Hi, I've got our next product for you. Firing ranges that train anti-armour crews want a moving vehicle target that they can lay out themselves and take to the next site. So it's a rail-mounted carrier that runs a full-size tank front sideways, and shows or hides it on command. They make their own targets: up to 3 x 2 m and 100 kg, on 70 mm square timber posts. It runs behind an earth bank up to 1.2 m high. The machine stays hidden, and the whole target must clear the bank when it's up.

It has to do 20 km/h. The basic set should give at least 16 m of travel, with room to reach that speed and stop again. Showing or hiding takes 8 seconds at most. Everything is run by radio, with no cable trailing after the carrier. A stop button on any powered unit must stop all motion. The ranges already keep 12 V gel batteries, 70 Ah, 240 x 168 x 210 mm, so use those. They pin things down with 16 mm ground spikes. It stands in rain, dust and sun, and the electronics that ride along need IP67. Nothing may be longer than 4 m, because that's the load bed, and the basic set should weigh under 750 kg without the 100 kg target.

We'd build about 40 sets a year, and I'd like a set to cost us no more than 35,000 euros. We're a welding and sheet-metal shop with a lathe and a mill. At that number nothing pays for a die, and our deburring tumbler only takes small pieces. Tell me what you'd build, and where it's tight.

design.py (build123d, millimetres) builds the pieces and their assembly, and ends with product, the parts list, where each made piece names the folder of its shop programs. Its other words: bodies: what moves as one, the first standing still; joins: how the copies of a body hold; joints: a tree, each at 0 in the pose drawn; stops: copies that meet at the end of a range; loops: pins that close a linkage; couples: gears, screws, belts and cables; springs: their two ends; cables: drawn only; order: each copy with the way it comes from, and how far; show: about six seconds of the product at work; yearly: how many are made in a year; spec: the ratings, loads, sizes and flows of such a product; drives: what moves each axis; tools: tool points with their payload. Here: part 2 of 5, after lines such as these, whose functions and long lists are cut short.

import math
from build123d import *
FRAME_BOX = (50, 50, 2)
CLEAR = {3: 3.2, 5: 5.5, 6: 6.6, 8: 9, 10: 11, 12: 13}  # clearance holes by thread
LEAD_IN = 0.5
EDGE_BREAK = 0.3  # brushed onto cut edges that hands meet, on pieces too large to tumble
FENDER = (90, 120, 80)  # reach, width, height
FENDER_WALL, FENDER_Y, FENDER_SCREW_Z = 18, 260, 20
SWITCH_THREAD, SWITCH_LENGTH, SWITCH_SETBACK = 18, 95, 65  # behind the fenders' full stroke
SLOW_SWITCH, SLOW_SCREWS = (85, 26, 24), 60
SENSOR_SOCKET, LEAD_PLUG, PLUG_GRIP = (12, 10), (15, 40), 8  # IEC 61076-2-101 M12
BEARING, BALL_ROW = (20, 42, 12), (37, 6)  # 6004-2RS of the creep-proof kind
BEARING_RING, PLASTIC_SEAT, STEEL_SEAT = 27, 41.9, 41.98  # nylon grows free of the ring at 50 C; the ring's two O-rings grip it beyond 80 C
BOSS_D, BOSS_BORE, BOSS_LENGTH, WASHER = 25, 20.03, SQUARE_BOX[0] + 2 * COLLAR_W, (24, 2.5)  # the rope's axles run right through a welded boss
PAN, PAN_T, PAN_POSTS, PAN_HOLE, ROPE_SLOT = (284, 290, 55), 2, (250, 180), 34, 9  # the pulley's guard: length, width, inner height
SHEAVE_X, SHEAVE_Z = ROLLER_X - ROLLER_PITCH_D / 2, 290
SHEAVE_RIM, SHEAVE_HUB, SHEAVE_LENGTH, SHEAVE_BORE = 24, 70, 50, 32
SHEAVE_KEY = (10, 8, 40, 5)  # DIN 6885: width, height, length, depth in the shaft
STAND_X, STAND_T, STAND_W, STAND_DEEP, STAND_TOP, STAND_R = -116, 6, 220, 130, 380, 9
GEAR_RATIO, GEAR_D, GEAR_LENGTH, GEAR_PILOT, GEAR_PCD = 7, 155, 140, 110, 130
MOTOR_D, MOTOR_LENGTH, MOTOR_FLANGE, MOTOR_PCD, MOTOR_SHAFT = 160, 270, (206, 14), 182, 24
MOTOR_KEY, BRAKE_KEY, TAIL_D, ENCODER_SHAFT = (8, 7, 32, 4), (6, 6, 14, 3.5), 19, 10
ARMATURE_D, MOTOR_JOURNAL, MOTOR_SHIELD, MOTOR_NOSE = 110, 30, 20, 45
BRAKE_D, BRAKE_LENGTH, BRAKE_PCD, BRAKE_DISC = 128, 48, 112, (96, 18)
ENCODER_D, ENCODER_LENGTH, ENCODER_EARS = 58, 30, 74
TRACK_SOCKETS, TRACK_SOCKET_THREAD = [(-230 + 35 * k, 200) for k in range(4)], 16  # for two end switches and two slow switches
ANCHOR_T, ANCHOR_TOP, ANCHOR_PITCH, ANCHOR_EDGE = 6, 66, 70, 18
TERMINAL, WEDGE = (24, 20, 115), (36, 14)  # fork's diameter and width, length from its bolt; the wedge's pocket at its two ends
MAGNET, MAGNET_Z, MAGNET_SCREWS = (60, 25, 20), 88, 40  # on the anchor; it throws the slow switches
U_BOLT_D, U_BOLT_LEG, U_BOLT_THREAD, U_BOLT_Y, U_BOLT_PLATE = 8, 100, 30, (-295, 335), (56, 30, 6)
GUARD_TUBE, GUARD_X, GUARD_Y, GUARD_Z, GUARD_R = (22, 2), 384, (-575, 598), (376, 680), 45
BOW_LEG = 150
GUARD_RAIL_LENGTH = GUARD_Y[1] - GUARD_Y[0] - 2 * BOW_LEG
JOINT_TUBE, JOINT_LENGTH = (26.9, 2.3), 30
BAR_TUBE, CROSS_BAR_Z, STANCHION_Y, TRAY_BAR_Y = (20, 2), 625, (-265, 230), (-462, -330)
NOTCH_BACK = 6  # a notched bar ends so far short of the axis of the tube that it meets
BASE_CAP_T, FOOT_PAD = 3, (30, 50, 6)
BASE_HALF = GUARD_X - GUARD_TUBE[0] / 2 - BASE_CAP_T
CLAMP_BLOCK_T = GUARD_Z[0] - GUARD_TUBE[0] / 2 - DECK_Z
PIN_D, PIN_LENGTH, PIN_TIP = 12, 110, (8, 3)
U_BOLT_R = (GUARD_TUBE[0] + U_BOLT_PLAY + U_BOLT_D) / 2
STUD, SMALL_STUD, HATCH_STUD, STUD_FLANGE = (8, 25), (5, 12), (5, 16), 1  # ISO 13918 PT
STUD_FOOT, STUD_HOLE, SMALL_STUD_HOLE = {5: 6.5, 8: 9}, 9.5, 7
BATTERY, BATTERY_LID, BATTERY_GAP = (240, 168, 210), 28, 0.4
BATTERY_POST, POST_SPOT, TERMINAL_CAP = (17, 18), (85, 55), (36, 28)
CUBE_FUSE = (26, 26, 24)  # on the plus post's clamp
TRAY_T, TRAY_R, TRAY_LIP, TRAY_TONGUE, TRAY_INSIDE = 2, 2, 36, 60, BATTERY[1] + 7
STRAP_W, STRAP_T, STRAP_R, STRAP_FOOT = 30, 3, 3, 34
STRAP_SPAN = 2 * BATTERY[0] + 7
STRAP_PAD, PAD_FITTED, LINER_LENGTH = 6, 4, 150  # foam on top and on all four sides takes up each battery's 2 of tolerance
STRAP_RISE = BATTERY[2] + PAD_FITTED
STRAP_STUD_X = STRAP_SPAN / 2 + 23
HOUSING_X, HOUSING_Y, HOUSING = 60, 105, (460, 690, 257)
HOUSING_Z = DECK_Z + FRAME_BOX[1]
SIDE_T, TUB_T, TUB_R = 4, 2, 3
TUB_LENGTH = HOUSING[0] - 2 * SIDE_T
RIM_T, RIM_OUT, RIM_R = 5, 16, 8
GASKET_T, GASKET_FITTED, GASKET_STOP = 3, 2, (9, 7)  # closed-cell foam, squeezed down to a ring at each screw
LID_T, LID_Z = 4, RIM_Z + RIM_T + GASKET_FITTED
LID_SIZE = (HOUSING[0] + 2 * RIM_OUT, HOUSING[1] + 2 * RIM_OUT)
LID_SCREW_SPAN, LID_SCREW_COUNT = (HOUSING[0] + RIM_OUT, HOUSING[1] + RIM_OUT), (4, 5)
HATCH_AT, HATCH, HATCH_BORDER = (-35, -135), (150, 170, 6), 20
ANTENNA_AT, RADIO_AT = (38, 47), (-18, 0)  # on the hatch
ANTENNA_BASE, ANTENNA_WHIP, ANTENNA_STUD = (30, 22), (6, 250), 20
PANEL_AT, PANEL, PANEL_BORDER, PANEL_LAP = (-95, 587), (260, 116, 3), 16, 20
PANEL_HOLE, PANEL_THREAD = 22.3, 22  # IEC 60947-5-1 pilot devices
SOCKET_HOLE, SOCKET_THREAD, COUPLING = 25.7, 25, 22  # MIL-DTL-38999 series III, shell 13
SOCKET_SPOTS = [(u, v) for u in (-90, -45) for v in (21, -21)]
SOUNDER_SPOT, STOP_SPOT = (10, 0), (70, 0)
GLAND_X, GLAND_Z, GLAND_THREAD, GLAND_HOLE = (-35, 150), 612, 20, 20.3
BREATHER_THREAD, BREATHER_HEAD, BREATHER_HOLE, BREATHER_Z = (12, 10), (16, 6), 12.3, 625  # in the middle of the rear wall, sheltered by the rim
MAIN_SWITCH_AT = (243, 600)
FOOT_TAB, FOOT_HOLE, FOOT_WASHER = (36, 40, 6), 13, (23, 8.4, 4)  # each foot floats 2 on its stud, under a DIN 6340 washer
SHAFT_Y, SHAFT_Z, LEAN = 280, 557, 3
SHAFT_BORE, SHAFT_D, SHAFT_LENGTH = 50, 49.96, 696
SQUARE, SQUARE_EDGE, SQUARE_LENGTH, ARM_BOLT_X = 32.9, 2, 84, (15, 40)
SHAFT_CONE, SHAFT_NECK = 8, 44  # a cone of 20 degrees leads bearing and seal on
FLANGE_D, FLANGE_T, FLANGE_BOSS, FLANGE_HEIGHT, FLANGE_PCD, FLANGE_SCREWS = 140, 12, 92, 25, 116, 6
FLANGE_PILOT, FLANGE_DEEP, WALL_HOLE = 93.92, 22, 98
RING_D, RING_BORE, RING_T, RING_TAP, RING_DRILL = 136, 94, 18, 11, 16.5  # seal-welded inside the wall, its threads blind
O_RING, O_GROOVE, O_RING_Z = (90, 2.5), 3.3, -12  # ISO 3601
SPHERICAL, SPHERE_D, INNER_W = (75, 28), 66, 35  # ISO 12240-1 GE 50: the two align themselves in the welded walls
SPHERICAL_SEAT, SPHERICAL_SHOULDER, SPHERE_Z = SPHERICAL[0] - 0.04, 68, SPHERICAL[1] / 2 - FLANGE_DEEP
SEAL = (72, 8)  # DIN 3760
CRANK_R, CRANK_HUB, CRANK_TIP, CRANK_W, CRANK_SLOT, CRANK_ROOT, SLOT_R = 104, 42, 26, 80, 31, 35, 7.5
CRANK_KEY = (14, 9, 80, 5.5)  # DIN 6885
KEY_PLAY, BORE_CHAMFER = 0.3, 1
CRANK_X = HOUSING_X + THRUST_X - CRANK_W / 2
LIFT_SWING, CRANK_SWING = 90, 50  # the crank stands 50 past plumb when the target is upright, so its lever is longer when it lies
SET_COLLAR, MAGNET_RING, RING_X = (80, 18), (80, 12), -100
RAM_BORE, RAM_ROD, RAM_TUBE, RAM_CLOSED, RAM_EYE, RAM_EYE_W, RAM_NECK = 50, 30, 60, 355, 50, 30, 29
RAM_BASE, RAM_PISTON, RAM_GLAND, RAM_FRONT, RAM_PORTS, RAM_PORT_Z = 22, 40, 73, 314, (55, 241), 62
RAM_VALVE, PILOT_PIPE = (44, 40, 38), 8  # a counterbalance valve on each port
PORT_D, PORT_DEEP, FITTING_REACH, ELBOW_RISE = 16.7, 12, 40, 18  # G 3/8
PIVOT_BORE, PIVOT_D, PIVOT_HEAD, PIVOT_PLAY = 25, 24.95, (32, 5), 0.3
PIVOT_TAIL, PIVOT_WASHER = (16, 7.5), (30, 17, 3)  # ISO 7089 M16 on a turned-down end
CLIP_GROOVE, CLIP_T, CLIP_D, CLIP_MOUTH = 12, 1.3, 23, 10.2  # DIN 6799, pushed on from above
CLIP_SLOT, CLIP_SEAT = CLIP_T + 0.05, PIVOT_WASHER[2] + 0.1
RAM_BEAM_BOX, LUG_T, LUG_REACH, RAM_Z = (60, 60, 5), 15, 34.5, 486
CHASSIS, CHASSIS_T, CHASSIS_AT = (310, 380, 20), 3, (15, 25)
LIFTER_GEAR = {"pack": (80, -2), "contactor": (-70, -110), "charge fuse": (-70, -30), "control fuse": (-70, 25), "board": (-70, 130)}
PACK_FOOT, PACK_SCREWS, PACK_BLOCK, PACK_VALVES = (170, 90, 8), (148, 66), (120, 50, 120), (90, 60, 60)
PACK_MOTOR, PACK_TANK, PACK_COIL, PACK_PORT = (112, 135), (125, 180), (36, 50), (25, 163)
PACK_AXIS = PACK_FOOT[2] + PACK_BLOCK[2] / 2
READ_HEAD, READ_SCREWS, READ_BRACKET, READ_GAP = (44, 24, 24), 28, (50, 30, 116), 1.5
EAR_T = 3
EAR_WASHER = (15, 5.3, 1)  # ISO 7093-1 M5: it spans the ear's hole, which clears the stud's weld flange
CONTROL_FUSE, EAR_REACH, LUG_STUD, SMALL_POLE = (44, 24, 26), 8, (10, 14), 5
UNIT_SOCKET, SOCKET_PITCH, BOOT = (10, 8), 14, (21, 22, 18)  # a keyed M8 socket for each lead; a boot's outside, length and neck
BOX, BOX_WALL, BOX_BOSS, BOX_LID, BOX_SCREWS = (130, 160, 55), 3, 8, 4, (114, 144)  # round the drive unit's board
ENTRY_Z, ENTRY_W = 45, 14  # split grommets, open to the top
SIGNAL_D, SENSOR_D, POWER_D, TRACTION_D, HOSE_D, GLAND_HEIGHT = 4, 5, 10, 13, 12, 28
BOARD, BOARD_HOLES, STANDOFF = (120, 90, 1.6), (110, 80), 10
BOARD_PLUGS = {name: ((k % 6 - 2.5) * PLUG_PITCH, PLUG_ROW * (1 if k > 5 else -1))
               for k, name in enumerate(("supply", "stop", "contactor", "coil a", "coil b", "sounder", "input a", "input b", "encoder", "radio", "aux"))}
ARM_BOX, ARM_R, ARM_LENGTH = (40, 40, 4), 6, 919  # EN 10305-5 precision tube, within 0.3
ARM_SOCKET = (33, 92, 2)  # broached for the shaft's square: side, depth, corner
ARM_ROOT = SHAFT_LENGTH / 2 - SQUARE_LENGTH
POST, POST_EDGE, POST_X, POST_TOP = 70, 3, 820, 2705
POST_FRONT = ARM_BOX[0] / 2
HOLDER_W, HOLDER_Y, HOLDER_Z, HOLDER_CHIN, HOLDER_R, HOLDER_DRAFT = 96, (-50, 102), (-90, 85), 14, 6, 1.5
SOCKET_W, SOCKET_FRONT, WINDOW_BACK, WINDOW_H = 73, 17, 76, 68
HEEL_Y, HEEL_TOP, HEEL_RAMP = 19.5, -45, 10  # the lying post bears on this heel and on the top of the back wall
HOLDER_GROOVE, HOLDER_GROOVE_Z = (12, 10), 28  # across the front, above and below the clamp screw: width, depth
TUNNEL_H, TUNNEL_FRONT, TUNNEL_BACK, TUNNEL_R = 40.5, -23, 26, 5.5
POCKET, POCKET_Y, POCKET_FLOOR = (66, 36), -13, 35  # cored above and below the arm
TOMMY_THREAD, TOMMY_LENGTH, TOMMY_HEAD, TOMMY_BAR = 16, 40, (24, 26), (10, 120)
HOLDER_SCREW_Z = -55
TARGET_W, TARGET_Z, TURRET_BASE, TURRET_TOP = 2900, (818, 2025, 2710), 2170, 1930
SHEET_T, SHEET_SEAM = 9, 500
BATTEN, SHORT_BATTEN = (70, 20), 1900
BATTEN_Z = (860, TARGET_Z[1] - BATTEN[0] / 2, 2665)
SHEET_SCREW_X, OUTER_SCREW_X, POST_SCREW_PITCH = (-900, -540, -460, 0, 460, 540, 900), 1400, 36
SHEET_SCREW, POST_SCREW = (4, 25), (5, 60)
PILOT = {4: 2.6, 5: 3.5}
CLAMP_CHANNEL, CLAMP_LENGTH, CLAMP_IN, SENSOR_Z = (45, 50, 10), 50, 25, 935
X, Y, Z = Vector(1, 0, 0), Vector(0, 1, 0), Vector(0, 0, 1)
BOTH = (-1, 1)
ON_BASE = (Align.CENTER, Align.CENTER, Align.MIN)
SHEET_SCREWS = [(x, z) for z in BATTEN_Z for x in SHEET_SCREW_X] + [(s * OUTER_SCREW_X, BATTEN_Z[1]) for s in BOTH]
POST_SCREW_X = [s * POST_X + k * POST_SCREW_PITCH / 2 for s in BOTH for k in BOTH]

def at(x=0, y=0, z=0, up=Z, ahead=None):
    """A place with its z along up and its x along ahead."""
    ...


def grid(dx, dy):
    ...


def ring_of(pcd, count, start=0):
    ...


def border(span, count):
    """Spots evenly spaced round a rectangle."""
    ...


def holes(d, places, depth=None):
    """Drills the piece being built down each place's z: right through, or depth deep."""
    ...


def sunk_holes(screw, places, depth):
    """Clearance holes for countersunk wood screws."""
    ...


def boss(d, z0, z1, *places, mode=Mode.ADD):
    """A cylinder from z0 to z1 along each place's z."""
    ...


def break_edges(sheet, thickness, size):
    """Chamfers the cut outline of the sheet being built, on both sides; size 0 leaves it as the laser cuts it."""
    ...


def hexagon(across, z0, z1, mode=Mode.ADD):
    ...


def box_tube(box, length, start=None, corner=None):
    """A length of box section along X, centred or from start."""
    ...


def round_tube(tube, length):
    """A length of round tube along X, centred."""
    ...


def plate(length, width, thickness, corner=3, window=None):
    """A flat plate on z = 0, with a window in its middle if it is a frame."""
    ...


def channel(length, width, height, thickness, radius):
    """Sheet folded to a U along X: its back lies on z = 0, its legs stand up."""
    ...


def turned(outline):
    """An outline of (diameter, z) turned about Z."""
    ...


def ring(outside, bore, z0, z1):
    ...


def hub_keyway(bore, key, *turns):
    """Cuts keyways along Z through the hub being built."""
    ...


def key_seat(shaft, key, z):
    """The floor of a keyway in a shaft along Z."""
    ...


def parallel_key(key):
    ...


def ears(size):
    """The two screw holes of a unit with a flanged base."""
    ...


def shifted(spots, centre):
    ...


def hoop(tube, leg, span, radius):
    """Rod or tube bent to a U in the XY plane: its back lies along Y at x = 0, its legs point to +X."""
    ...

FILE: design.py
def make_u_bolt_plate():
    with BuildPart() as strip:
        add(plate(*U_BOLT_PLATE))
        holes(CLEAR[8], [(s * U_BOLT_R, 0) for s in BOTH])
    return strip.part


def make_clamp_block():
    with BuildPart() as block:
        Box(*U_BOLT_PLATE[:2], CLAMP_BLOCK_T, align=ON_BASE)
        holes(CLEAR[8], [(s * U_BOLT_R, 0) for s in BOTH])
    return block.part


def make_u_bolt():
    return hoop((U_BOLT_D, 0), U_BOLT_LEG + U_BOLT_R, 2 * U_BOLT_R, U_BOLT_R)


# ================================================================ guard and battery tray
def make_guard_bow():
    return hoop(GUARD_TUBE, BOW_LEG, GUARD_Z[1] - GUARD_Z[0], GUARD_R)


def make_guard_rail():
    return round_tube(GUARD_TUBE, GUARD_RAIL_LENGTH)


def make_guard_joint():
    return round_tube(JOINT_TUBE, JOINT_LENGTH)


def notched_bar(span):
    with BuildPart() as bar:
        add(round_tube(BAR_TUBE, span - 2 * NOTCH_BACK))
        holes(GUARD_TUBE[0], [(s * span / 2, 0) for s in BOTH])
    return bar.part


def make_cross_bar():
    return notched_bar(2 * GUARD_X)


def make_stanchion():
    return notched_bar(GUARD_Z[1] - GUARD_Z[0])


def make_stacking_pin():
    return turned([(0, 0), (PIN_D, 0), (PIN_D, PIN_LENGTH - PIN_TIP[1]), (PIN_TIP[0], PIN_LENGTH), (0, PIN_LENGTH)])


def make_base_tube():
    return box_tube(FRAME_BOX, 2 * BASE_HALF)


def make_base_cap():
    return plate(*FRAME_BOX[:2], BASE_CAP_T, 2 * FRAME_BOX[2])


def make_foot_pad():
    return plate(*FOOT_PAD)


def make_battery_tray(edge=EDGE_BREAK):
    with BuildPart() as tray:
        add(channel(STRAP_SPAN, TRAY_INSIDE + 2 * TRAY_T, TRAY_LIP, TRAY_T, TRAY_R))
        add(plate(STRAP_SPAN + 2 * (STRAP_T + STRAP_FOOT), TRAY_TONGUE, TRAY_T))
        break_edges(tray, TRAY_T, edge)
    return tray.part


def make_battery_strap(edge=EDGE_BREAK):
    half, low, high = STRAP_SPAN / 2, 0, STRAP_RISE
    toe, inner, outer = half + STRAP_T + STRAP_FOOT, STRAP_R, STRAP_R + STRAP_T
    with BuildPart() as strap:
        with BuildSketch(Plane.XZ) as side:
            right = [(half, high), (half, low), (toe, low), (toe, STRAP_T), (half + STRAP_T, STRAP_T), (half + STRAP_T, high + STRAP_T)]
            Polygon(*right, *[(-x, z) for x, z in reversed(right)], align=None)
            for (x, z), radius in zip((right[0], right[1], right[4], right[5]), (inner, outer, inner, outer)):
                fillet([v for v in side.vertices() if math.dist((abs(v.X), v.Y), (x, z)) < 0.01], radius)
        extrude(amount=STRAP_W / 2, both=True)
        break_edges(strap, STRAP_T, edge)
        holes(STUD_HOLE, [(s * STRAP_STUD_X, 0) for s in BOTH])
    return strap.part


# ================================================================ housing
LID_SCREWS = border(LID_SCREW_SPAN, LID_SCREW_COUNT)
HATCH_SCREWS = grid(HATCH[0] - HATCH_BORDER, HATCH[1] - HATCH_BORDER)
HATCH_WINDOW = (HATCH[0] - 2 * HATCH_BORDER, HATCH[1] - 2 * HATCH_BORDER)
PANEL_SCREWS = border((PANEL[0] - PANEL_BORDER, PANEL[1] - PANEL_BORDER), (3, 2))
PANEL_WINDOW = (PANEL[0] - 2 * PANEL_LAP, PANEL[1] - 2 * PANEL_LAP)
FLANGE_HOLES = ring_of(FLANGE_PCD, FLANGE_SCREWS)
HATCH_ON_LID = (HATCH_AT[0] - HOUSING_X, HATCH_AT[1] - HOUSING_Y)


def make_housing_tub():
    def front(x, z):
        return at(x - HOUSING_X, -HOUSING[1] / 2, z - HOUSING_Z, -Y)

    with BuildPart() as tub:
        add(channel(TUB_LENGTH, *HOUSING[1:], TUB_T, TUB_R))
        holes(GLAND_HOLE, [front(x, GLAND_Z) for x in GLAND_X], TUB_T)
        holes(PANEL_HOLE, [front(*MAIN_SWITCH_AT)], TUB_T)
        holes(BREATHER_HOLE, [at(0, HOUSING[1] / 2, BREATHER_Z - HOUSING_Z, Y)], TUB_T)
    return tub.part


def make_right_wall(edge=EDGE_BREAK):
    """Its x and y are the product's y and z."""
    with BuildPart() as wall:
        with BuildSketch() as outline:
            with Locations((HOUSING_Y, HOUSING_Z)):
                Rectangle(*HOUSING[1:], align=(Align.CENTER, Align.MIN))
            fillet(outline.vertices().group_by(Axis.Y)[0], TUB_R + TUB_T)
        extrude(amount=SIDE_T)
        break_edges(wall, SIDE_T, edge)
        holes(WALL_HOLE, [(SHAFT_Y, SHAFT_Z)])
        holes(CLEAR[8], shifted(FLANGE_HOLES, (SHAFT_Y, SHAFT_Z)))
    return wall.part


def make_left_wall(edge=EDGE_BREAK):
    with BuildPart() as wall:
        add(make_right_wall(edge))
        add(Pos(*PANEL_AT) * plate(*PANEL_WINDOW, SIDE_T), mode=Mode.SUBTRACT)
    return wall.part


def lid_frame(thickness, screw_hole, edge=0):
    with BuildPart() as frame:
        add(plate(*LID_SIZE, thickness, RIM_R, (HOUSING[0] - RIM_OUT, HOUSING[1] - RIM_OUT)))
        break_edges(frame, thickness, edge)
        holes(screw_hole, LID_SCREWS)
    return frame.part


def make_housing_rim(edge=EDGE_BREAK):
    return lid_frame(RIM_T, 5, edge)


def make_lid_gasket():
    return lid_frame(GASKET_T, GASKET_STOP[0])


def make_housing_lid(edge=EDGE_BREAK):
    with BuildPart() as lid:
        add(plate(*LID_SIZE, LID_T, RIM_R))
        add(Pos(*HATCH_ON_LID) * plate(*HATCH_WINDOW, LID_T), mode=Mode.SUBTRACT)
        break_edges(lid, LID_T, edge)
        holes(CLEAR[5], LID_SCREWS)
    return lid.part


def make_radio_hatch():
    with BuildPart() as hatch:
        add(plate(*HATCH, RIM_R))
        holes(CLEAR[5], HATCH_SCREWS)
        holes(CLEAR[12], [ANTENNA_AT])
    return hatch.part


def make_hatch_gasket():
    with BuildPart() as gasket:
        add(plate(*HATCH[:2], GASKET_T, RIM_R, HATCH_WINDOW))
        holes(GASKET_STOP[0], HATCH_SCREWS)
    return gasket.part


def make_connector_panel():
    with BuildPart() as panel:
        add(plate(*PANEL))
        holes(CLEAR[5], PANEL_SCREWS)
        holes(SOCKET_HOLE, SOCKET_SPOTS)
        holes(PANEL_HOLE, [SOUNDER_SPOT, STOP_SPOT])
    return panel.part


def make_panel_gasket():
    with BuildPart() as gasket:
        add(plate(*PANEL[:2], GASKET_T, window=PANEL_WINDOW))
        holes(GASKET_STOP[0], PANEL_SCREWS)
    return gasket.part


def make_housing_foot():
    with BuildPart() as foot:
        with BuildSketch() as outline:
            Rectangle(*FOOT_TAB[:2])
            fillet(outline.vertices().group_by(Axis.X)[-1], RIM_R)
        extrude(amount=FOOT_TAB[2])
        holes(FOOT_HOLE, [(0, 0)])
    return foot.part


def make_ram_beam():
    return box_tube(RAM_BEAM_BOX, TUB_LENGTH)


def make_ram_lug():
    with BuildPart() as lug:
        with BuildSketch():
            Circle(CRANK_TIP)
            Rectangle(LUG_REACH, 2 * CRANK_TIP, align=(Align.MAX, Align.CENTER))
        extrude(amount=LUG_T)
        holes(PIVOT_BORE, [(0, 0)])
    return lug.part


def make_chassis():
    """Its top lies on z = 0, under the product's own x and y."""
    with BuildPart() as chassis:
        add(at(*CHASSIS_AT, 0, -Z) * channel(*CHASSIS, CHASSIS_T, CHASSIS_T))
        holes(3, shifted(grid(*BOARD_HOLES), LIFTER_GEAR["board"]))
    return chassis.part


READ_Z = SHAFT_Z - MAGNET_RING[0] / 2 - READ_GAP - READ_HEAD[1] / 2


def make_sensor_bracket():
    width, foot, height = READ_BRACKET
    with BuildPart() as bracket:
        add(Pos(0, foot) * channel(width, 2 * foot, height, CHASSIS_T, CHASSIS_T))
        split(bisect_by=Plane.XZ.offset(-foot))
        holes(CLEAR[5], [at(s * READ_SCREWS / 2, 0, READ_Z - HOUSING_Z - TUB_T, Y) for s in BOTH])
    return bracket.part


# ================================================================ lift shaft and crank
def make_bearing_flange():
    """The face that lies on the wall is z = 0; the bearing is pressed in from behind, against a shoulder."""
    seat, shoulder = FLANGE_HEIGHT - SEAL[1] - LEAD_IN, SPHERICAL[1] - FLANGE_DEEP
    groove = ring(FLANGE_D, O_RING[0], O_RING_Z - O_GROOVE / 2, O_RING_Z + O_GROOVE / 2)
    with BuildPart() as flange:
        add(turned([(SPHERICAL_SEAT + 2 * LEAD_IN, -FLANGE_DEEP), (FLANGE_PILOT - 2, -FLANGE_DEEP), (FLANGE_PILOT, 1 - FLANGE_DEEP), (FLANGE_PILOT, 0), (FLANGE_D, 0),
                    (FLANGE_D, FLANGE_T - 1), (FLANGE_D - 2, FLANGE_T), (FLANGE_BOSS, FLANGE_T), (FLANGE_BOSS, FLANGE_HEIGHT - 1), (FLANGE_BOSS - 2, FLANGE_HEIGHT),
                    (SEAL[0] + 2 * LEAD_IN, FLANGE_HEIGHT), (SEAL[0], FLANGE_HEIGHT - LEAD_IN), (SEAL[0], seat), (SPHERICAL_SHOULDER, seat),
                    (SPHERICAL_SHOULDER, shoulder), (SPHERICAL_SEAT, shoulder), (SPHERICAL_SEAT, LEAD_IN - FLANGE_DEEP)]))
        add(groove, mode=Mode.SUBTRACT)
        holes(CLEAR[8], FLANGE_HOLES)
    return flange.part


def make_backing_ring():
    """The face that lies on the wall is on top; a slope leads the O-ring in."""
    spots, core = [(x, y, RING_T) for x, y in FLANGE_HOLES], 6.8
    with BuildPart() as backing:
        add(turned([(RING_BORE, 0), (RING_D, 0), (RING_D, RING_T), (RING_BORE + 2, RING_T), (RING_BORE, RING_T - 3)]))
        holes(8, spots, RING_TAP)
        with Locations(*spots):
            add(turned([(0, 0), (core, 0), (core, 0.3 * core - RING_DRILL), (0, -RING_DRILL)]), mode=Mode.SUBTRACT)
    return backing.part


KEY_X = CRANK_X - HOUSING_X
SHAFT_KEY_SEATS = [Rot(turn, 0, 0) * Pos(KEY_X, 0, SHAFT_BORE / 2 - CRANK_KEY[3]) for turn in (0, 180)]
SHAFT_PROFILE = [(SHAFT_NECK, -ARM_ROOT), (SHAFT_D, SHAFT_CONE - ARM_ROOT), (SHAFT_D, ARM_ROOT - SHAFT_CONE), (SHAFT_NECK, ARM_ROOT)]


def shaft_square():
    """Along Z from the shaft's shoulder; its chamfered corners clear the arm's round ones."""
    with BuildPart() as square:
        Box(SQUARE, SQUARE, SQUARE_LENGTH, align=ON_BASE)
        chamfer(square.edges().group_by(Axis.Z)[-1], SQUARE_EDGE)
        with BuildSketch() as section:
            Rectangle(SQUARE, SQUARE)
            chamfer(section.vertices(), SQUARE_EDGE)
        extrude(amount=SQUARE_LENGTH, mode=Mode.INTERSECT)
    return square.part


def make_lift_shaft():
    square = shaft_square()
    with BuildPart() as shaft:
        add(at(up=X) * turned([(0, -ARM_ROOT), *SHAFT_PROFILE, (0, ARM_ROOT)]))
        add([at(s * ARM_ROOT, up=s * X) * square for s in BOTH])
        holes(CLEAR[8], [(s * (ARM_ROOT + x), 0) for s in BOTH for x in ARM_BOLT_X])
        for seat in SHAFT_KEY_SEATS:
            add(seat * parallel_key(CRANK_KEY), mode=Mode.SUBTRACT)
    return shaft.part


def crank_flank():
    """Where the crank's straight flank leaves the hub and meets the tip."""
    sine = (CRANK_HUB - CRANK_TIP) / CRANK_R
    cosine = math.sqrt(1 - sine**2)
    return (CRANK_HUB * sine, CRANK_HUB * cosine), (CRANK_R + CRANK_TIP * sine, CRANK_TIP * cosine)


def make_crank():
    (x0, y0), (x1, y1) = crank_flank()
    with BuildPart() as crank:
        with BuildSketch():
            Circle(CRANK_HUB)
            with Locations((CRANK_R, 0)):
                Circle(CRANK_TIP)
            Polygon((x0, -y0), (x1, -y1), (x1, y1), (x0, y0), align=None)
        extrude(amount=CRANK_W / 2, both=True)
        with BuildSketch(Plane.XZ):
            with Locations((CRANK_ROOT + CRANK_R / 2, 0)):
                RectangleRounded(CRANK_R, CRANK_SLOT, SLOT_R)
        extrude(amount=CRANK_HUB, both=True, mode=Mode.SUBTRACT)
        for bore, x in ((SHAFT_BORE, 0), (PIVOT_BORE, CRANK_R)):
            with Locations(*[at(x, 0, s * CRANK_W / 2, s * Z) for s in BOTH]):
                CounterSinkHole(bore / 2, bore / 2 + BORE_CHAMFER, CRANK_W / 2, 90)
        hub_keyway(SHAFT_BORE, CRANK_KEY, -CRANK_SWING, 180 - CRANK_SWING)
        holes(10, [at(-CRANK_HUB, up=-X)], CRANK_HUB)
    return crank.part


def pivot_pin(grip):
    """A headed pin for the cylinder's eye; the head's face lies on z = 0."""
    (tail, length), shoulder = PIVOT_TAIL, grip + PIVOT_PLAY
    groove, tip = shoulder + CLIP_SEAT, shoulder + length
    return turned([(0, -PIVOT_HEAD[1]), (PIVOT_HEAD[0], -PIVOT_HEAD[1]), (PIVOT_HEAD[0], 0), (PIVOT_D, 0), (PIVOT_D, shoulder - 1), (PIVOT_D - 2, shoulder),
                   (tail, shoulder), (tail, groove), (CLIP_GROOVE, groove), (CLIP_GROOVE, groove + CLIP_SLOT), (tail, groove + CLIP_SLOT),
                   (tail, tip - LEAD_IN), (tail - 2 * LEAD_IN, tip), (0, tip)])


LUG_GRIP = CRANK_SLOT + 2 * LUG_T


def make_crank_pin():
    return pivot_pin(CRANK_W)


def make_anchor_pin():
    return pivot_pin(LUG_GRIP)


# ================================================================ arms and silhouette
def make_arm():
    with BuildPart() as arm:
        add(box_tube(ARM_BOX, ARM_LENGTH, 0, ARM_R))
        with BuildSketch(Plane.YZ):
            RectangleRounded(ARM_SOCKET[0], ARM_SOCKET[0], ARM_SOCKET[2])
        extrude(amount=ARM_SOCKET[1], mode=Mode.SUBTRACT)
        holes(CLEAR[8], [(x, 0) for x in ARM_BOLT_X])
    return arm.part


def holder_body():
    """The holder's outside as it is moulded: parted at x = 0, with a window in each side."""
    (front, back), (low, high) = HOLDER_Y, HOLDER_Z
    with BuildPart() as body:
        with BuildSketch(Plane.YZ) as side:
            Polygon((front + HOLDER_CHIN, low), (back, low), (back, high), (front, high), (front, low + HOLDER_CHIN), align=None)
            fillet(side.vertices(), HOLDER_R)
            with Locations(*[(front, s * HOLDER_GROOVE_Z) for s in BOTH]):
                RectangleRounded(2 * HOLDER_GROOVE[1], HOLDER_GROOVE[0], HOLDER_R / 2, mode=Mode.SUBTRACT)
        extrude(amount=HOLDER_W / 2, both=True, taper=HOLDER_DRAFT)
        for s in BOTH:
            with BuildSketch(at(s * HOLDER_W / 2, (SOCKET_FRONT + WINDOW_BACK) / 2 + 2, 0, s * X)):
                RectangleRounded(WINDOW_BACK - SOCKET_FRONT - 4, WINDOW_H, HOLDER_R)
            extrude(amount=(SOCKET_W - HOLDER_W) / 2, taper=2 * HOLDER_DRAFT, mode=Mode.SUBTRACT)
    return body.part


def post_socket(beyond=0):
    """The cored room for the post, running beyond the holder at both ends; a ramp leads the post onto the heel."""
    deep, low = POST_FRONT + POST - SOCKET_FRONT, HOLDER_Z[0] - beyond
    with BuildPart() as room:
        add(Pos(0, SOCKET_FRONT + deep / 2, low) * plate(SOCKET_W, deep, HOLDER_Z[1] + beyond - low, 3))
        with BuildSketch(Plane.YZ):
            Polygon((SOCKET_FRONT, low), (HEEL_Y, low), (HEEL_Y, HEEL_TOP), (SOCKET_FRONT, HEEL_TOP + HEEL_RAMP), align=None)
        extrude(amount=SOCKET_W, both=True, mode=Mode.SUBTRACT)
    return room.part


def holder_pockets(beyond=0):
    """The cored rooms that keep the holder's walls even."""
    rooms = []
    for s, end in zip(BOTH, HOLDER_Z):
        with BuildPart() as room:
            add(plate(*POCKET, abs(end) - POCKET_FLOOR + beyond, HOLDER_R))
            fillet(room.edges().group_by(Axis.Z)[0], HOLDER_R / 2)
        rooms.append(at(0, POCKET_Y, s * POCKET_FLOOR, s * Z) * room.part)
    return rooms


def make_post_holder():
    with BuildPart() as holder:
        add(holder_body())
        add([post_socket(1), *holder_pockets(1)], mode=Mode.SUBTRACT)
        with BuildSketch(Plane.YZ):
            with Locations(((TUNNEL_FRONT + TUNNEL_BACK + TUNNEL_R) / 2, 0)):
                RectangleRounded(TUNNEL_BACK + TUNNEL_R - TUNNEL_FRONT, TUNNEL_H, TUNNEL_R)
        extrude(amount=HOLDER_W, both=True, mode=Mode.SUBTRACT)
        holes(TOMMY_THREAD, [at(0, HOLDER_Y[0], 0, -Y)], -HOLDER_Y[0])
        sunk_holes(POST_SCREW[0], [at(0, HOLDER_Y[1], HOLDER_SCREW_Z, Y)], POST / 2)
    return holder.part

def make_post():
    """Along X, with its front face up."""
    with BuildPart() as post:
        with BuildSketch(Plane.YZ.offset(HOLDER_Z[0])):
            RectangleRounded(POST, POST, POST_EDGE)
        extrude(amount=POST_TOP - HOLDER_Z[0])
        holes(PILOT[5], [at(z, s * POST_SCREW_PITCH / 2, POST / 2) for z in BATTEN_Z for s in BOTH], POST_SCREW[1] - BATTEN[1] + 2)
        holes(PILOT[5], [at(HOLDER_SCREW_Z, 0, -POST / 2, -Z)], POST_SCREW[1] - 12)
    return post.part


def batten(length, row):
    with BuildPart() as lath:
        Box(length, *BATTEN, align=ON_BASE)
        holes(PILOT[4], [(x, 0) for x, z in SHEET_SCREWS if z == row])
        sunk_holes(POST_SCREW[0], [(x, 0, BATTEN[1]) for x in POST_SCREW_X], BATTEN[1])
    return lath.part


def make_long_batten():
    return batten(TARGET_W, BATTEN_Z[1])


def make_short_batten():
    return batten(SHORT_BATTEN, BATTEN_Z[0])


def silhouette(x0, x1):
    """The strip of the tank's front between x0 and x1."""
    low, shoulder, top = TARGET_Z
    right = [(TARGET_W / 2, low), (TARGET_W / 2, shoulder), (TURRET_BASE / 2, shoulder), (TURRET_TOP / 2, top)]
    with BuildPart() as sheet:
        with BuildSketch():
            Polygon(*right, *[(-x, z) for x, z in reversed(right)], align=None)
            with Locations((x0, low)):
                Rectangle(x1 - x0, top - low, align=Align.MIN, mode=Mode.INTERSECT)
        extrude(amount=SHEET_T)
        sunk_holes(SHEET_SCREW[0], [(x, z, SHEET_T) for x, z in SHEET_SCREWS if x0 < x < x1], SHEET_T)
    return sheet.part


def make_middle_sheet():
    return silhouette(-SHEET_SEAM, SHEET_SEAM)


def make_right_sheet():
    return silhouette(SHEET_SEAM, TARGET_W / 2)


def make_left_sheet():
    return silhouette(-TARGET_W / 2, -SHEET_SEAM)


def make_sensor_clamp():
    width, height, wall = CLAMP_CHANNEL
    with BuildPart() as clamp:
        with BuildSketch(Plane.YZ):
            Rectangle(width, height, align=(Align.CENTER, Align.MIN))
            with Locations((0, wall)):
                Rectangle(width - 2 * wall, height, align=(Align.CENTER, Align.MIN), mode=Mode.SUBTRACT)
        extrude(amount=CLAMP_LENGTH / 2, both=True)
        holes(8, [at(0, 0, wall + CLAMP_IN, Y)])
    return clamp.part


def make_control_board():
    with BuildPart() as board:
        with BuildSketch():
            Rectangle(*BOARD[:2])
        extrude(amount=BOARD[2])
        holes(CLEAR[3], grid(*BOARD_HOLES))
    return board.part


# ================================================================ standard parts
CAP_HEADS = {6: (10, 5), 8: (13, 6), 10: (16, 8), 12: (18, 10)}  # ISO 4762: head, key
NUTS = {5: (8, 4.7, 6.2), 6: (10, 5.2, 7), 8: (13, 6.8, 9.2), 10: (16, 8.4, 11.4), 12: (18, 10.8, 14.4)}  # across flats, height, height with the nylon ring
BUTTON_HEAD, PAN_HEAD = (9.5, 2.75, 3), (5.6, 2.4)  # ISO 7380 M5, ISO 7045 M3


def cap_screw(d, length):
    head, key = CAP_HEADS[d]
    with BuildPart() as screw:
        boss(d, -length, 0)
        boss(head, 0, d)
        hexagon(key, 0.45 * d, d, Mode.SUBTRACT)
    return screw.part


def button_screw(length):
    head, height, key = BUTTON_HEAD
    with BuildPart() as screw:
        add(turned([(0, -length), (5, -length), (5, 0), (head, 0), (head, 0.4), (0.8 * head, 0.6 * height), (0.45 * head, height), (0, height)]))
        hexagon(key, 0.3 * height, height, Mode.SUBTRACT)
    return screw.part


def make_board_screw():
    head, height = PAN_HEAD
    return turned([(0, -6), (3, -6), (3, 0), (head, 0), (head, 1), (0.6 * head, height), (0, height)])


def wood_screw(d, length):
    return turned([(0, -length), (0.1 * d, -length), (d, 1.2 * d - length), (d, -d / 2), (2 * d, 0), (0, 0)])


def make_set_screw():
    with BuildPart() as screw:
        boss(10, -16, 0)
        hexagon(5, -6, 0, Mode.SUBTRACT)
    return screw.part


def nut(d, locking=True):
    across, height, with_ring = NUTS[d]
    with BuildPart() as body:
        hexagon(across, 0, height)
        if locking:
            boss(0.94 * across, height, with_ring)
        holes(d, [(0, 0)])
    return body.part


def thin_nut(d, across, height):
    with BuildPart() as body:
        hexagon(across, 0, height)
        holes(d, [(0, 0)])
    return body.part


def threaded_rod(length):
    return turned([(0, 0), (12, 0), (12, -length), (0, -length)])


def weld_stud(d, length):
    with BuildPart() as stud:
        boss(d, 0, length)
        boss(STUD_FOOT[d], 0, STUD_FLANGE)
    return stud.part


def make_washer():
    return ring(WASHER[0], CLEAR[12], 0, WASHER[1])


def make_foot_washer():
    return ring(*FOOT_WASHER[:2], 0, FOOT_WASHER[2])


def make_ear_washer():
    return ring(*EAR_WASHER[:2], 0, EAR_WASHER[2])


def make_gasket_stop():
    return ring(*GASKET_STOP, 0, GASKET_FITTED)


def make_o_ring():
    with BuildPart() as cord:
        Torus(sum(O_RING) / 2, O_RING[1] / 2)
    return cord.part


PAN_POST_THREAD = 15


def make_cover_post():
    with BuildPart() as post:
        hexagon(8, 0, PAN[2])
        holes(5, [at(up=-Z), at(z=PAN[2])], PAN_POST_THREAD)
    return post.part


def make_standoff():
    with BuildPart() as standoff:
        hexagon(5.5, 0, STANDOFF)
        boss(3, -6, 0)
        holes(3, [(0, 0, STANDOFF)], 7)
    return standoff.part


def make_pin_washer():
    return ring(*PIVOT_WASHER[:2], 0, PIVOT_WASHER[2])


def make_circlip():
    """An E-clip, open toward +X."""
    with BuildPart() as clip:
        add(ring(CLIP_D, CLIP_GROOVE, 0, CLIP_T))
        Box(CLIP_D, CLIP_MOUTH, CLIP_D, align=(Align.MIN, Align.CENTER, Align.CENTER), mode=Mode.SUBTRACT)
    return clip.part


def tube_plug(box, corner=None):
    """The tube's end lies on z = 0."""
    width, height, wall = box
    corner = corner or 2 * wall
    with BuildPart() as plug:
        add(plate(width, height, 4, corner))
        add(Pos(0, 0, -13) * plate(width - 2 * wall + 0.06, height - 2 * wall + 0.06, 13, max(corner - wall, 1), (width - 2 * wall - 5, height - 2 * wall - 5)))
    return plug.part


def ball_row(play=0):
    d, width = BALL_ROW
    return ring(d + play, BEARING[0], (BEARING[2] - width - play) / 2, (BEARING[2] + width + play) / 2)


def make_bearing_inner():
    with BuildPart() as inner:
        add(ring(BEARING_RING, BEARING[0], 0, BEARING[2]))
        add(ball_row())
    return inner.part


def make_bearing_outer():
    with BuildPart() as outer:
        add(ring(BEARING[1], BEARING_RING + 0.2, 0, BEARING[2]))
        add(ball_row(0.06), mode=Mode.SUBTRACT)
    return outer.part


def make_spherical_inner():
    with BuildPart() as ball:
        Sphere(SPHERE_D / 2)
        Box(SPHERE_D + 1, SPHERE_D + 1, INNER_W, mode=Mode.INTERSECT)
        holes(SHAFT_BORE, [(0, 0)])
    return ball.part


def make_spherical_outer():
    with BuildPart() as race:
        Cylinder(SPHERICAL[0] / 2, SPHERICAL[1])
        Sphere(SPHERE_D / 2 + 0.05, mode=Mode.SUBTRACT)
    return race.part


def make_shaft_seal():
    outside, width = SEAL
    return turned([(outside, 0), (outside, width), (outside - 4, width), (outside - 4, 2), (SHAFT_D + 5, 2), (SHAFT_D + 5, width - 1), (SHAFT_D, width - 2), (SHAFT_D + 3, 0)])


def make_set_collar():
    with BuildPart() as collar:
        add(ring(SET_COLLAR[0], SHAFT_BORE, 0, SET_COLLAR[1]))
        holes(10, [at(SET_COLLAR[0] / 2, 0, SET_COLLAR[1] / 2, X)], SET_COLLAR[0] / 2)
    return collar.part


def make_fender():
    """A rubber D with a steel strip in its back, which lies on z = 0."""
    reach, width, height = FENDER
    with BuildPart() as fender:
        with BuildSketch(Plane.XZ):
            for inset, mode in ((0, Mode.ADD), (FENDER_WALL, Mode.SUBTRACT)):
                with BuildLine():
                    half, spring = width / 2 - inset, reach - width / 2
                    Polyline((-half, spring), (-half, inset), (half, inset), (half, spring))
                    ThreePointArc((half, spring), (0, reach - inset), (-half, spring))
                make_face(mode=mode)
        extrude(amount=height / 2, both=True)
        holes(8, [at(0, s * FENDER_SCREW_Z, 0, -Z) for s in BOTH], FENDER_WALL - 2)
    return fender.part


def make_rope_terminal():
    """A forked wedge socket, in which the rope can be shortened: its bolt lies along Z, the rope leaves along +X."""
    (eye, width, length), (wide, narrow) = TERMINAL, WEDGE
    with BuildPart() as fork:
        with BuildSketch():
            Circle(eye / 2)
            half = [(0, eye / 2 - 2), (eye, eye / 2 - 2), (eye + 8, wide / 2), (length, narrow / 2)]
            Polygon(*[(x, -y) for x, y in half], *reversed(half), align=None)
        extrude(amount=width / 2, both=True)
        Box(2 * ANCHOR_EDGE + 8, 2 * eye, ANCHOR_T + 0.1, mode=Mode.SUBTRACT)
        holes(10.2, [(0, 0)])
    return fork.part


# ================================================================ hydraulics
def ram_eye(x, way):
    with BuildPart() as eye:
        boss(RAM_EYE, -RAM_EYE_W / 2, RAM_EYE_W / 2, at(x, up=Y))
        with Locations((x + way * RAM_NECK / 2, 0, 0)):
            Box(RAM_NECK, RAM_EYE_W, 0.8 * RAM_EYE)
        holes(PIVOT_BORE + 0.05, [at(x, up=Y)])
    return eye.part


def make_ram_barrel():
    with BuildPart() as barrel:
        boss(RAM_TUBE, RAM_NECK, RAM_FRONT, at(up=X))
        valve_z = RAM_PORT_Z - RAM_VALVE[2] / 2
        with Locations(*[(x, 0, valve_z) for x in RAM_PORTS]):
            Box(*RAM_VALVE)
        boss(22, 0, RAM_VALVE[1], *[at(x, 0, valve_z, Y) for x in RAM_PORTS])  # the valves' cartridges
        boss(PILOT_PIPE, *RAM_PORTS, at(0, 0, valve_z, X))  # each is opened by the other's pressure
        holes(PORT_D, [(x, 0, RAM_PORT_Z) for x in RAM_PORTS], PORT_DEEP)
        holes(RAM_BORE, [at(RAM_FRONT - RAM_GLAND, up=X)], RAM_FRONT - RAM_GLAND - RAM_NECK - RAM_BASE)
        holes(RAM_ROD + 0.1, [at(RAM_FRONT, up=X)], RAM_GLAND)
        add(ram_eye(0, 1))
    return barrel.part


def make_ram_rod():
    tail = RAM_NECK + RAM_BASE
    with BuildPart() as rod:
        boss(RAM_BORE - 0.1, tail, tail + RAM_PISTON, at(up=X))
        boss(RAM_ROD, tail, RAM_CLOSED - RAM_NECK, at(up=X))
        add(ram_eye(RAM_CLOSED, -1))
    return rod.part


def make_hose_elbow():
    with BuildPart() as elbow:
        boss(PORT_D, 1 - PORT_DEEP, 0)
        hexagon(22, 0, ELBOW_RISE + 11)
        boss(18, 0, FITTING_REACH, at(0, 0, ELBOW_RISE, Y))
    return elbow.part


def make_hose_union():
    with BuildPart() as union:
        boss(PORT_D, 1 - PORT_DEEP, 0)
        hexagon(22, 0, 8)
        boss(18, 8, FITTING_REACH / 2)
    return union.part


PACK_POLES = [(s * 15 - 20, -PACK_BLOCK[1] / 2 - PACK_MOTOR[1] + 20, PACK_AXIS + PACK_MOTOR[0] / 2 + 10) for s in BOTH]
PACK_COILS = [(-PACK_VALVES[0] / 2, 0, PACK_FOOT[2] + PACK_BLOCK[2] + PACK_VALVES[2] / 2)]


def make_power_pack():
    """Motor at -Y, pump and tank at +Y, valves on top."""
    half, top = PACK_BLOCK[1] / 2, PACK_FOOT[2] + PACK_BLOCK[2]
    with BuildPart() as pack:
        Box(*PACK_FOOT, align=ON_BASE)
        with Locations((0, 0, PACK_FOOT[2])):
            Box(*PACK_BLOCK, align=ON_BASE)
        with Locations((0, 0, top)):
            Box(*PACK_VALVES, align=ON_BASE)
        boss(PACK_MOTOR[0], half, half + PACK_MOTOR[1], at(0, 0, PACK_AXIS, -Y))
        boss(PACK_TANK[0], half, half + PACK_TANK[1], at(0, 0, PACK_AXIS, Y))
        boss(32, PACK_AXIS, PACK_AXIS + PACK_TANK[0] / 2 + 20, (0, PACK_TANK[1] - 10))  # filler and breather
        boss(LUG_STUD[0], PACK_AXIS, PACK_POLES[0][2], *[pole[:2] for pole in PACK_POLES])
        boss(PACK_COIL[0], 0, PACK_COIL[1], at(*PACK_COILS[0], -X))  # the proportional valve's twin coil
        boss(UNIT_SOCKET[0], PACK_COIL[1], PACK_COIL[1] + UNIT_SOCKET[1], *[at(*PACK_COILS[0], -X) * Pos(0, s * SOCKET_PITCH / 2) for s in BOTH])
        boss(22, 0, 24, at(PACK_VALVES[0] / 2, 0, top + 20, X), at(PACK_BLOCK[0] / 2, 0, PACK_AXIS, X))  # pressure compensator and relief valve
        holes(PORT_D, [at(PACK_PORT[0], s * PACK_VALVES[1] / 2, PACK_PORT[1], s * Y) for s in BOTH], PORT_DEEP)
        holes(STUD_HOLE, [(x, y, PACK_FOOT[2]) for x, y in grid(*PACK_SCREWS)], PACK_FOOT[2])
    return pack.part


# ================================================================ geared brake motor: along Z, the gearbox's face on z = 0
SHEAVE_SEAT = SHEAVE_X + SHEAVE_RIM / 2 - SHEAVE_LENGTH - (STAND_X - STAND_T)
OUTPUT_TIP = SHEAVE_SEAT + SHEAVE_LENGTH - 2
MOTOR_FACE = -GEAR_LENGTH
MOTOR_BACK = MOTOR_FACE - MOTOR_LENGTH
BRAKE_BACK = MOTOR_BACK - BRAKE_LENGTH
GEAR_SPLIT, GEAR_TAP = -GEAR_LENGTH / 2, 24
GEAR_HOLES, MOTOR_HOLES, BRAKE_HOLES = ring_of(GEAR_PCD, 4, 45), ring_of(MOTOR_PCD, 4, 45), ring_of(BRAKE_PCD, 3)
ENCODER_HOLES = [(s * ENCODER_EARS / 2, 0) for s in BOTH]
MOTOR_POLES = [(MOTOR_D / 2 + LUG_STUD[1], s * 25, MOTOR_BACK + 50) for s in BOTH]
BRAKE_SOCKET, ENCODER_SOCKET = at(0, BRAKE_D / 2, BRAKE_BACK + 12, Y), at(0, ENCODER_D / 2, BRAKE_BACK - ENCODER_LENGTH + 10, Y)
SHEAVE_KEY_SEAT = key_seat(SHEAVE_BORE, SHEAVE_KEY, (SHEAVE_SEAT + OUTPUT_TIP) / 2)
MOTOR_KEY_SEAT = key_seat(MOTOR_SHAFT, MOTOR_KEY, MOTOR_FACE + MOTOR_NOSE / 2)
BRAKE_KEY_SEAT = key_seat(TAIL_D, BRAKE_KEY, MOTOR_BACK - BRAKE_DISC[1] / 2 - 1)


def make_gearbox_housing():
    with BuildPart() as housing:
        boss(GEAR_D, MOTOR_FACE, 0)
        boss(GEAR_PILOT, 0, STAND_T - 1)
        boss(MOTOR_FLANGE[0], MOTOR_FACE, MOTOR_FACE + MOTOR_FLANGE[1])
        holes(SHEAVE_BORE + 8.1, [(0, 0)])
        holes(10, GEAR_HOLES, GEAR_TAP)
        holes(10, [(x, y, MOTOR_FACE + MOTOR_FLANGE[1]) for x, y in MOTOR_HOLES], MOTOR_FLANGE[1])
    return housing.part


def make_gearbox_output():
    with BuildPart() as shaft:
        boss(SHEAVE_BORE + 8, GEAR_SPLIT, SHEAVE_SEAT)
        boss(SHEAVE_BORE, SHEAVE_SEAT, OUTPUT_TIP)
        add(SHEAVE_KEY_SEAT * parallel_key(SHEAVE_KEY), mode=Mode.SUBTRACT)
        holes(12, [(0, 0, OUTPUT_TIP)], 30)
    return shaft.part


def make_gearbox_input():
    with BuildPart() as sleeve:
        add(ring(SHEAVE_BORE + 8, MOTOR_SHAFT, MOTOR_FACE + 1, GEAR_SPLIT - 0.5))
        hub_keyway(MOTOR_SHAFT, MOTOR_KEY)
    return sleeve.part


def make_motor_stator():
    with BuildPart() as stator:
        boss(MOTOR_D, MOTOR_BACK, MOTOR_FACE)
        boss(MOTOR_FLANGE[0], MOTOR_FACE - MOTOR_FLANGE[1], MOTOR_FACE)
        boss(LUG_STUD[0], 0, MOTOR_POLES[0][0], *[at(0, y, z, X) for _, y, z in MOTOR_POLES])
        boss(ARMATURE_D + 2, MOTOR_BACK + MOTOR_SHIELD, MOTOR_FACE - MOTOR_SHIELD, mode=Mode.SUBTRACT)
        holes(MOTOR_JOURNAL + 0.1, [(0, 0)])
        holes(CLEAR[10], [(x, y, MOTOR_FACE) for x, y in MOTOR_HOLES], MOTOR_FLANGE[1])
        holes(6, [at(x, y, MOTOR_BACK, -Z) for x, y in BRAKE_HOLES], 16)
    return stator.part


def make_motor_armature():
    with BuildPart() as armature:
        boss(ARMATURE_D, MOTOR_BACK + MOTOR_SHIELD + 0.2, MOTOR_FACE - MOTOR_SHIELD - 0.2)
        boss(MOTOR_JOURNAL, MOTOR_BACK, MOTOR_FACE + 1)
        boss(MOTOR_SHAFT, MOTOR_FACE, MOTOR_FACE + MOTOR_NOSE)
        boss(TAIL_D, BRAKE_BACK + 2, MOTOR_BACK)
        boss(ENCODER_SHAFT, BRAKE_BACK - ENCODER_LENGTH / 2, MOTOR_BACK)
        add(MOTOR_KEY_SEAT * parallel_key(MOTOR_KEY), mode=Mode.SUBTRACT)
        add(BRAKE_KEY_SEAT * parallel_key(BRAKE_KEY), mode=Mode.SUBTRACT)
    return armature.part


def make_brake_body():
    with BuildPart() as body:
        boss(BRAKE_D, BRAKE_BACK, MOTOR_BACK)
        boss(UNIT_SOCKET[0], -2, UNIT_SOCKET[1], BRAKE_SOCKET)
        holes(BRAKE_DISC[0] + 2, [(0, 0, MOTOR_BACK)], BRAKE_DISC[1] + 0.4)
        holes(TAIL_D + 15, [(0, 0)])
        holes(CLEAR[6], BRAKE_HOLES)
        holes(5, [at(x, y, BRAKE_BACK, -Z) for x, y in ENCODER_HOLES], 12)
    return body.part


def make_brake_disc():
    with BuildPart() as disc:
        add(ring(BRAKE_DISC[0], TAIL_D, MOTOR_BACK - BRAKE_DISC[1] - 0.2, MOTOR_BACK - 0.2))
        hub_keyway(TAIL_D, BRAKE_KEY)
    return disc.part


def make_encoder_body():
    with BuildPart() as body:
        boss(ENCODER_D, BRAKE_BACK - ENCODER_LENGTH, BRAKE_BACK)
        boss(UNIT_SOCKET[0], -2, UNIT_SOCKET[1], ENCODER_SOCKET)
        add(Pos(0, 0, BRAKE_BACK - EAR_T) * plate(ENCODER_EARS + 14, 16, EAR_T))
        holes(2 * ENCODER_SHAFT + 0.1, [(0, 0, BRAKE_BACK)], ENCODER_LENGTH - 8)
        holes(CLEAR[5], ENCODER_HOLES)
    return body.part


def make_encoder_hub():
    return ring(2 * ENCODER_SHAFT, ENCODER_SHAFT, BRAKE_BACK - ENCODER_LENGTH + 8.2, BRAKE_BACK - 0.2)


# ================================================================ electrics
def poles(size, count=2):
    """The tips of a unit's terminal studs."""
    return [((k + 0.5 - count / 2) * size[0] / count, 0, size[2] + LUG_STUD[1]) for k in range(count)]


def socket_row(size, count):
    """The mouths of the sockets in a unit's front."""
    return [((k + 0.5 - count / 2) * SOCKET_PITCH, -size[1] / 2 - UNIT_SOCKET[1], size[2] / 2) for k in range(count)]


def flanged_unit(size, studs=0, stud=LUG_STUD[0], sockets=0):
    """A sealed case with two mounting ears, its terminal studs and its sockets."""
    with BuildPart() as unit:
        add(plate(*size, 5))
        add(plate(size[0] + 4 * EAR_REACH - 2, 3 * EAR_REACH, EAR_T))
        if studs:
            boss(stud, size[2], size[2] + LUG_STUD[1], *[pole[:2] for pole in poles(size, studs)])
        if sockets:
            boss(UNIT_SOCKET[0], 0, UNIT_SOCKET[1], *[at(*mouth, Y) for mouth in socket_row(size, sockets)])
        holes(SMALL_STUD_HOLE, ears(size))
    return unit.part


def make_terminal_boot():
    """It grips a stud, whose tip lies on z = 0, and covers the lug."""
    (outside, length, neck), grip = BOOT, LUG_STUD[0] - 0.4
    low = 2 - LUG_STUD[1]
    return turned([(grip, low), (outside, low), (outside, low + length), (neck, low + length), (neck, low + 4), (grip, low + 4)])


BOX_INSERTS, BOX_TAP = [(x, y, BOX_BOSS) for x, y in grid(*reversed(BOARD_HOLES))], 12
BOX_ENTRIES = {name: at(math.copysign(BOX[0] / 2, y), -x, ENTRY_Z, math.copysign(1, y) * X, Z) for name, (x, y) in BOARD_PLUGS.items()}


def make_board_box():
    """Beside each of the board's plugs a split grommet takes the lead, which is laid in with its plug on."""
    length, width, height = BOX
    with BuildPart() as case:
        add(flanged_unit(BOX))
        add(Pos(0, 0, BOX_WALL) * plate(length - 2 * BOX_WALL, width - 2 * BOX_WALL, height), mode=Mode.SUBTRACT)
        boss(12, 0, height, *grid(*BOX_SCREWS))
        boss(8, 0, BOX_BOSS, *[spot[:2] for spot in BOX_INSERTS])
        holes(5, [(x, y, height) for x, y in grid(*BOX_SCREWS)], BOX_TAP)
        holes(3, BOX_INSERTS, BOX_BOSS - 1)
        with Locations(*BOX_ENTRIES.values()):
            Box(2 * (height - ENTRY_Z), ENTRY_W, 1, align=ON_BASE)
        holes(2 * SIGNAL_D + 0.4, [entry * Pos(0, 0, 1) for entry in BOX_ENTRIES.values()], BOX_WALL + 1)
    return case.part


def make_box_lid():
    with BuildPart() as lid:
        add(plate(*BOX[:2], BOX_LID, 5))
        holes(CLEAR[5], grid(*BOX_SCREWS))
    return lid.part


def make_battery_pad():
    return plate(STRAP_SPAN - 4 * STRAP_R - 10, STRAP_W, STRAP_PAD, 1)


def make_battery_liner():
    return plate(LINER_LENGTH, STRAP_W, STRAP_PAD, 1)


def make_battery_case():
    with BuildPart() as case:
        add(plate(BATTERY[0] - 2, BATTERY[1] - 2, BATTERY[2] - BATTERY_LID, 6))
        chamfer(case.edges().group_by(Axis.Z)[0], 3)
    return case.part


def make_battery_lid():
    with BuildPart() as lid:
        add(Pos(0, 0, BATTERY[2] - BATTERY_LID) * plate(*BATTERY[:2], BATTERY_LID, 7))
        chamfer(lid.edges().group_by(Axis.Z)[-1], 3)
        boss(BATTERY_POST[0], BATTERY[2], BATTERY[2] + BATTERY_POST[1], *[(s * POST_SPOT[0], POST_SPOT[1]) for s in BOTH])
    return lid.part


def make_terminal_cap():
    with BuildPart() as cap:
        boss(TERMINAL_CAP[0], 0, TERMINAL_CAP[1])
        fillet(cap.edges().sort_by(Axis.Z)[-1], 8)
        holes(BATTERY_POST[0], [at(up=-Z)], BATTERY_POST[1] + 1)
    return cap.part


def make_post_fuse():
    """A post clamp that carries a cube fuse on its -X side, under the same cap."""
    length, width, height = CUBE_FUSE
    with BuildPart() as clamp:
        add(make_terminal_cap())
        add(Pos(2 - (TERMINAL_CAP[0] + length) / 2, 0, (TERMINAL_CAP[1] - height) / 2) * plate(length + 4, width, height))
    return clamp.part


BARREL, SWITCH_BLOCK = 14, (44, 40, 46)


def panel_device(outline):
    """A head on the panel's face at z = 0, on a threaded barrel."""
    return turned([(0, -BARREL), (PANEL_THREAD, -BARREL), (PANEL_THREAD, 0), *outline, (0, outline[-1][1])])


def make_stop_button():
    return panel_device([(30, 0), (30, 11), (20, 11), (20, 20), (40, 22), (40, 33), (30, 39)])


def make_reset_button():
    return panel_device([(30, 0), (30, 11), (22, 11), (22, 13)])


def make_sounder():
    return panel_device([(30, 0), (30, 12), (26, 14)])


def make_socket():
    return turned([(0, -BARREL), (SOCKET_THREAD, -BARREL), (SOCKET_THREAD, 0), (35, 0), (35, 3), (COUPLING, 3), (COUPLING, 18), (0, 18)])


def make_socket_nut():
    return thin_nut(SOCKET_THREAD, 30, 5)


def make_main_switch():
    with BuildPart() as switch:
        add(panel_device([(56, 0), (56, 14), (48, 20)]))
        add(Pos(0, 0, 20) * plate(12, 48, 14))
    return switch.part


def contact_block(count, stud):
    """Screws on a barrel from behind the panel, whose back lies on z = 0."""
    with BuildPart() as block:
        add(plate(*SWITCH_BLOCK))
        holes(PANEL_THREAD, [at(up=-Z)], BARREL)
        boss(stud, SWITCH_BLOCK[2], SWITCH_BLOCK[2] + LUG_STUD[1], *[pole[:2] for pole in poles(SWITCH_BLOCK, count)])
    return block.part


PLUG_LENGTH = 50


def make_plug():
    return turned([(COUPLING, 0), (29, 0), (29, 24), (18, 26), (16, 40), (9, PLUG_LENGTH), (0, PLUG_LENGTH), (0, 15), (COUPLING, 15)])


def make_socket_cap():
    return turned([(COUPLING, 0), (29, 0), (29, 18), (26, 20), (0, 20), (0, 15), (COUPLING, 15)])


def make_gland():
    with BuildPart() as gland:
        hexagon(24, 0, 6)
        add(turned([(0, -10), (GLAND_THREAD, -10), (GLAND_THREAD, 10), (24, 10), (24, 22), (16, GLAND_HEIGHT), (0, GLAND_HEIGHT)]))
        holes(POWER_D + 0.4, [(0, 0)])
    return gland.part


def make_breather():
    """Its membrane passes air, but no water or dust. The head's seal lies on z = 0."""
    (d, length), (across, height) = BREATHER_THREAD, BREATHER_HEAD
    with BuildPart() as breather:
        hexagon(across, 0, height)
        boss(d, -length, 0)
    return breather.part


def make_antenna():
    (base, rise), (whip, height) = ANTENNA_BASE, ANTENNA_WHIP
    return turned([(0, -ANTENNA_STUD), (12, -ANTENNA_STUD), (12, 0), (base, 0), (base, rise - 6), (whip + 5, rise), (whip + 2, 3 * rise), (whip, 3 * rise), (whip - 1, rise + height), (0, rise + height)])


def make_elbow_antenna():
    (base, rise), (whip, height) = ANTENNA_BASE, ANTENNA_WHIP
    with BuildPart() as antenna:
        boss(12, -ANTENNA_STUD, 0)
        boss(base, 0, 2 * rise)
        boss(whip, 0, 2 * height, at(0, 0, 1.5 * rise, Y))
    return antenna.part


def make_end_switch():
    d, tail = SENSOR_SOCKET[0], -SWITCH_LENGTH - SENSOR_SOCKET[1]
    return turned([(0, 0), (SWITCH_THREAD, 0), (SWITCH_THREAD, -SWITCH_LENGTH), (d, -SWITCH_LENGTH), (d, tail), (0, tail)])


SLOW_SOCKET = at(SLOW_SWITCH[0] / 2 + SENSOR_SOCKET[1], 0, SLOW_SWITCH[2] / 2, X)


def make_slow_switch():
    with BuildPart() as switch:
        add(plate(*SLOW_SWITCH))
        boss(SENSOR_SOCKET[0], -SENSOR_SOCKET[1], 0, SLOW_SOCKET)
        holes(CLEAR[5], [(s * SLOW_SCREWS / 2, 0) for s in BOTH])
    return switch.part


def make_switch_magnet():
    with BuildPart() as magnet:
        add(plate(*MAGNET))
        holes(CLEAR[5], [(s * MAGNET_SCREWS / 2, 0) for s in BOTH])
    return magnet.part


TRACK_SOCKET_TIP = 3 + SENSOR_SOCKET[1]


def make_track_socket():
    d = SENSOR_SOCKET[0]
    return turned([(0, -BARREL), (TRACK_SOCKET_THREAD, -BARREL), (TRACK_SOCKET_THREAD, 0), (22, 0), (22, 3), (d, 3), (d, TRACK_SOCKET_TIP), (0, TRACK_SOCKET_TIP)])


def make_lead_plug():
    """The socket's tip lies on z = 0."""
    (d, length), thread_d = LEAD_PLUG, SENSOR_SOCKET[0]
    return turned([(thread_d, -PLUG_GRIP), (d, -PLUG_GRIP), (d, 4), (d - 3, 6), (d - 3, length - 18), (SENSOR_D + 2, length - PLUG_GRIP), (0, length - PLUG_GRIP), (0, 0), (thread_d, 0)])


def make_magnet_ring():
    return ring(MAGNET_RING[0], SHAFT_BORE, 0, MAGNET_RING[1])
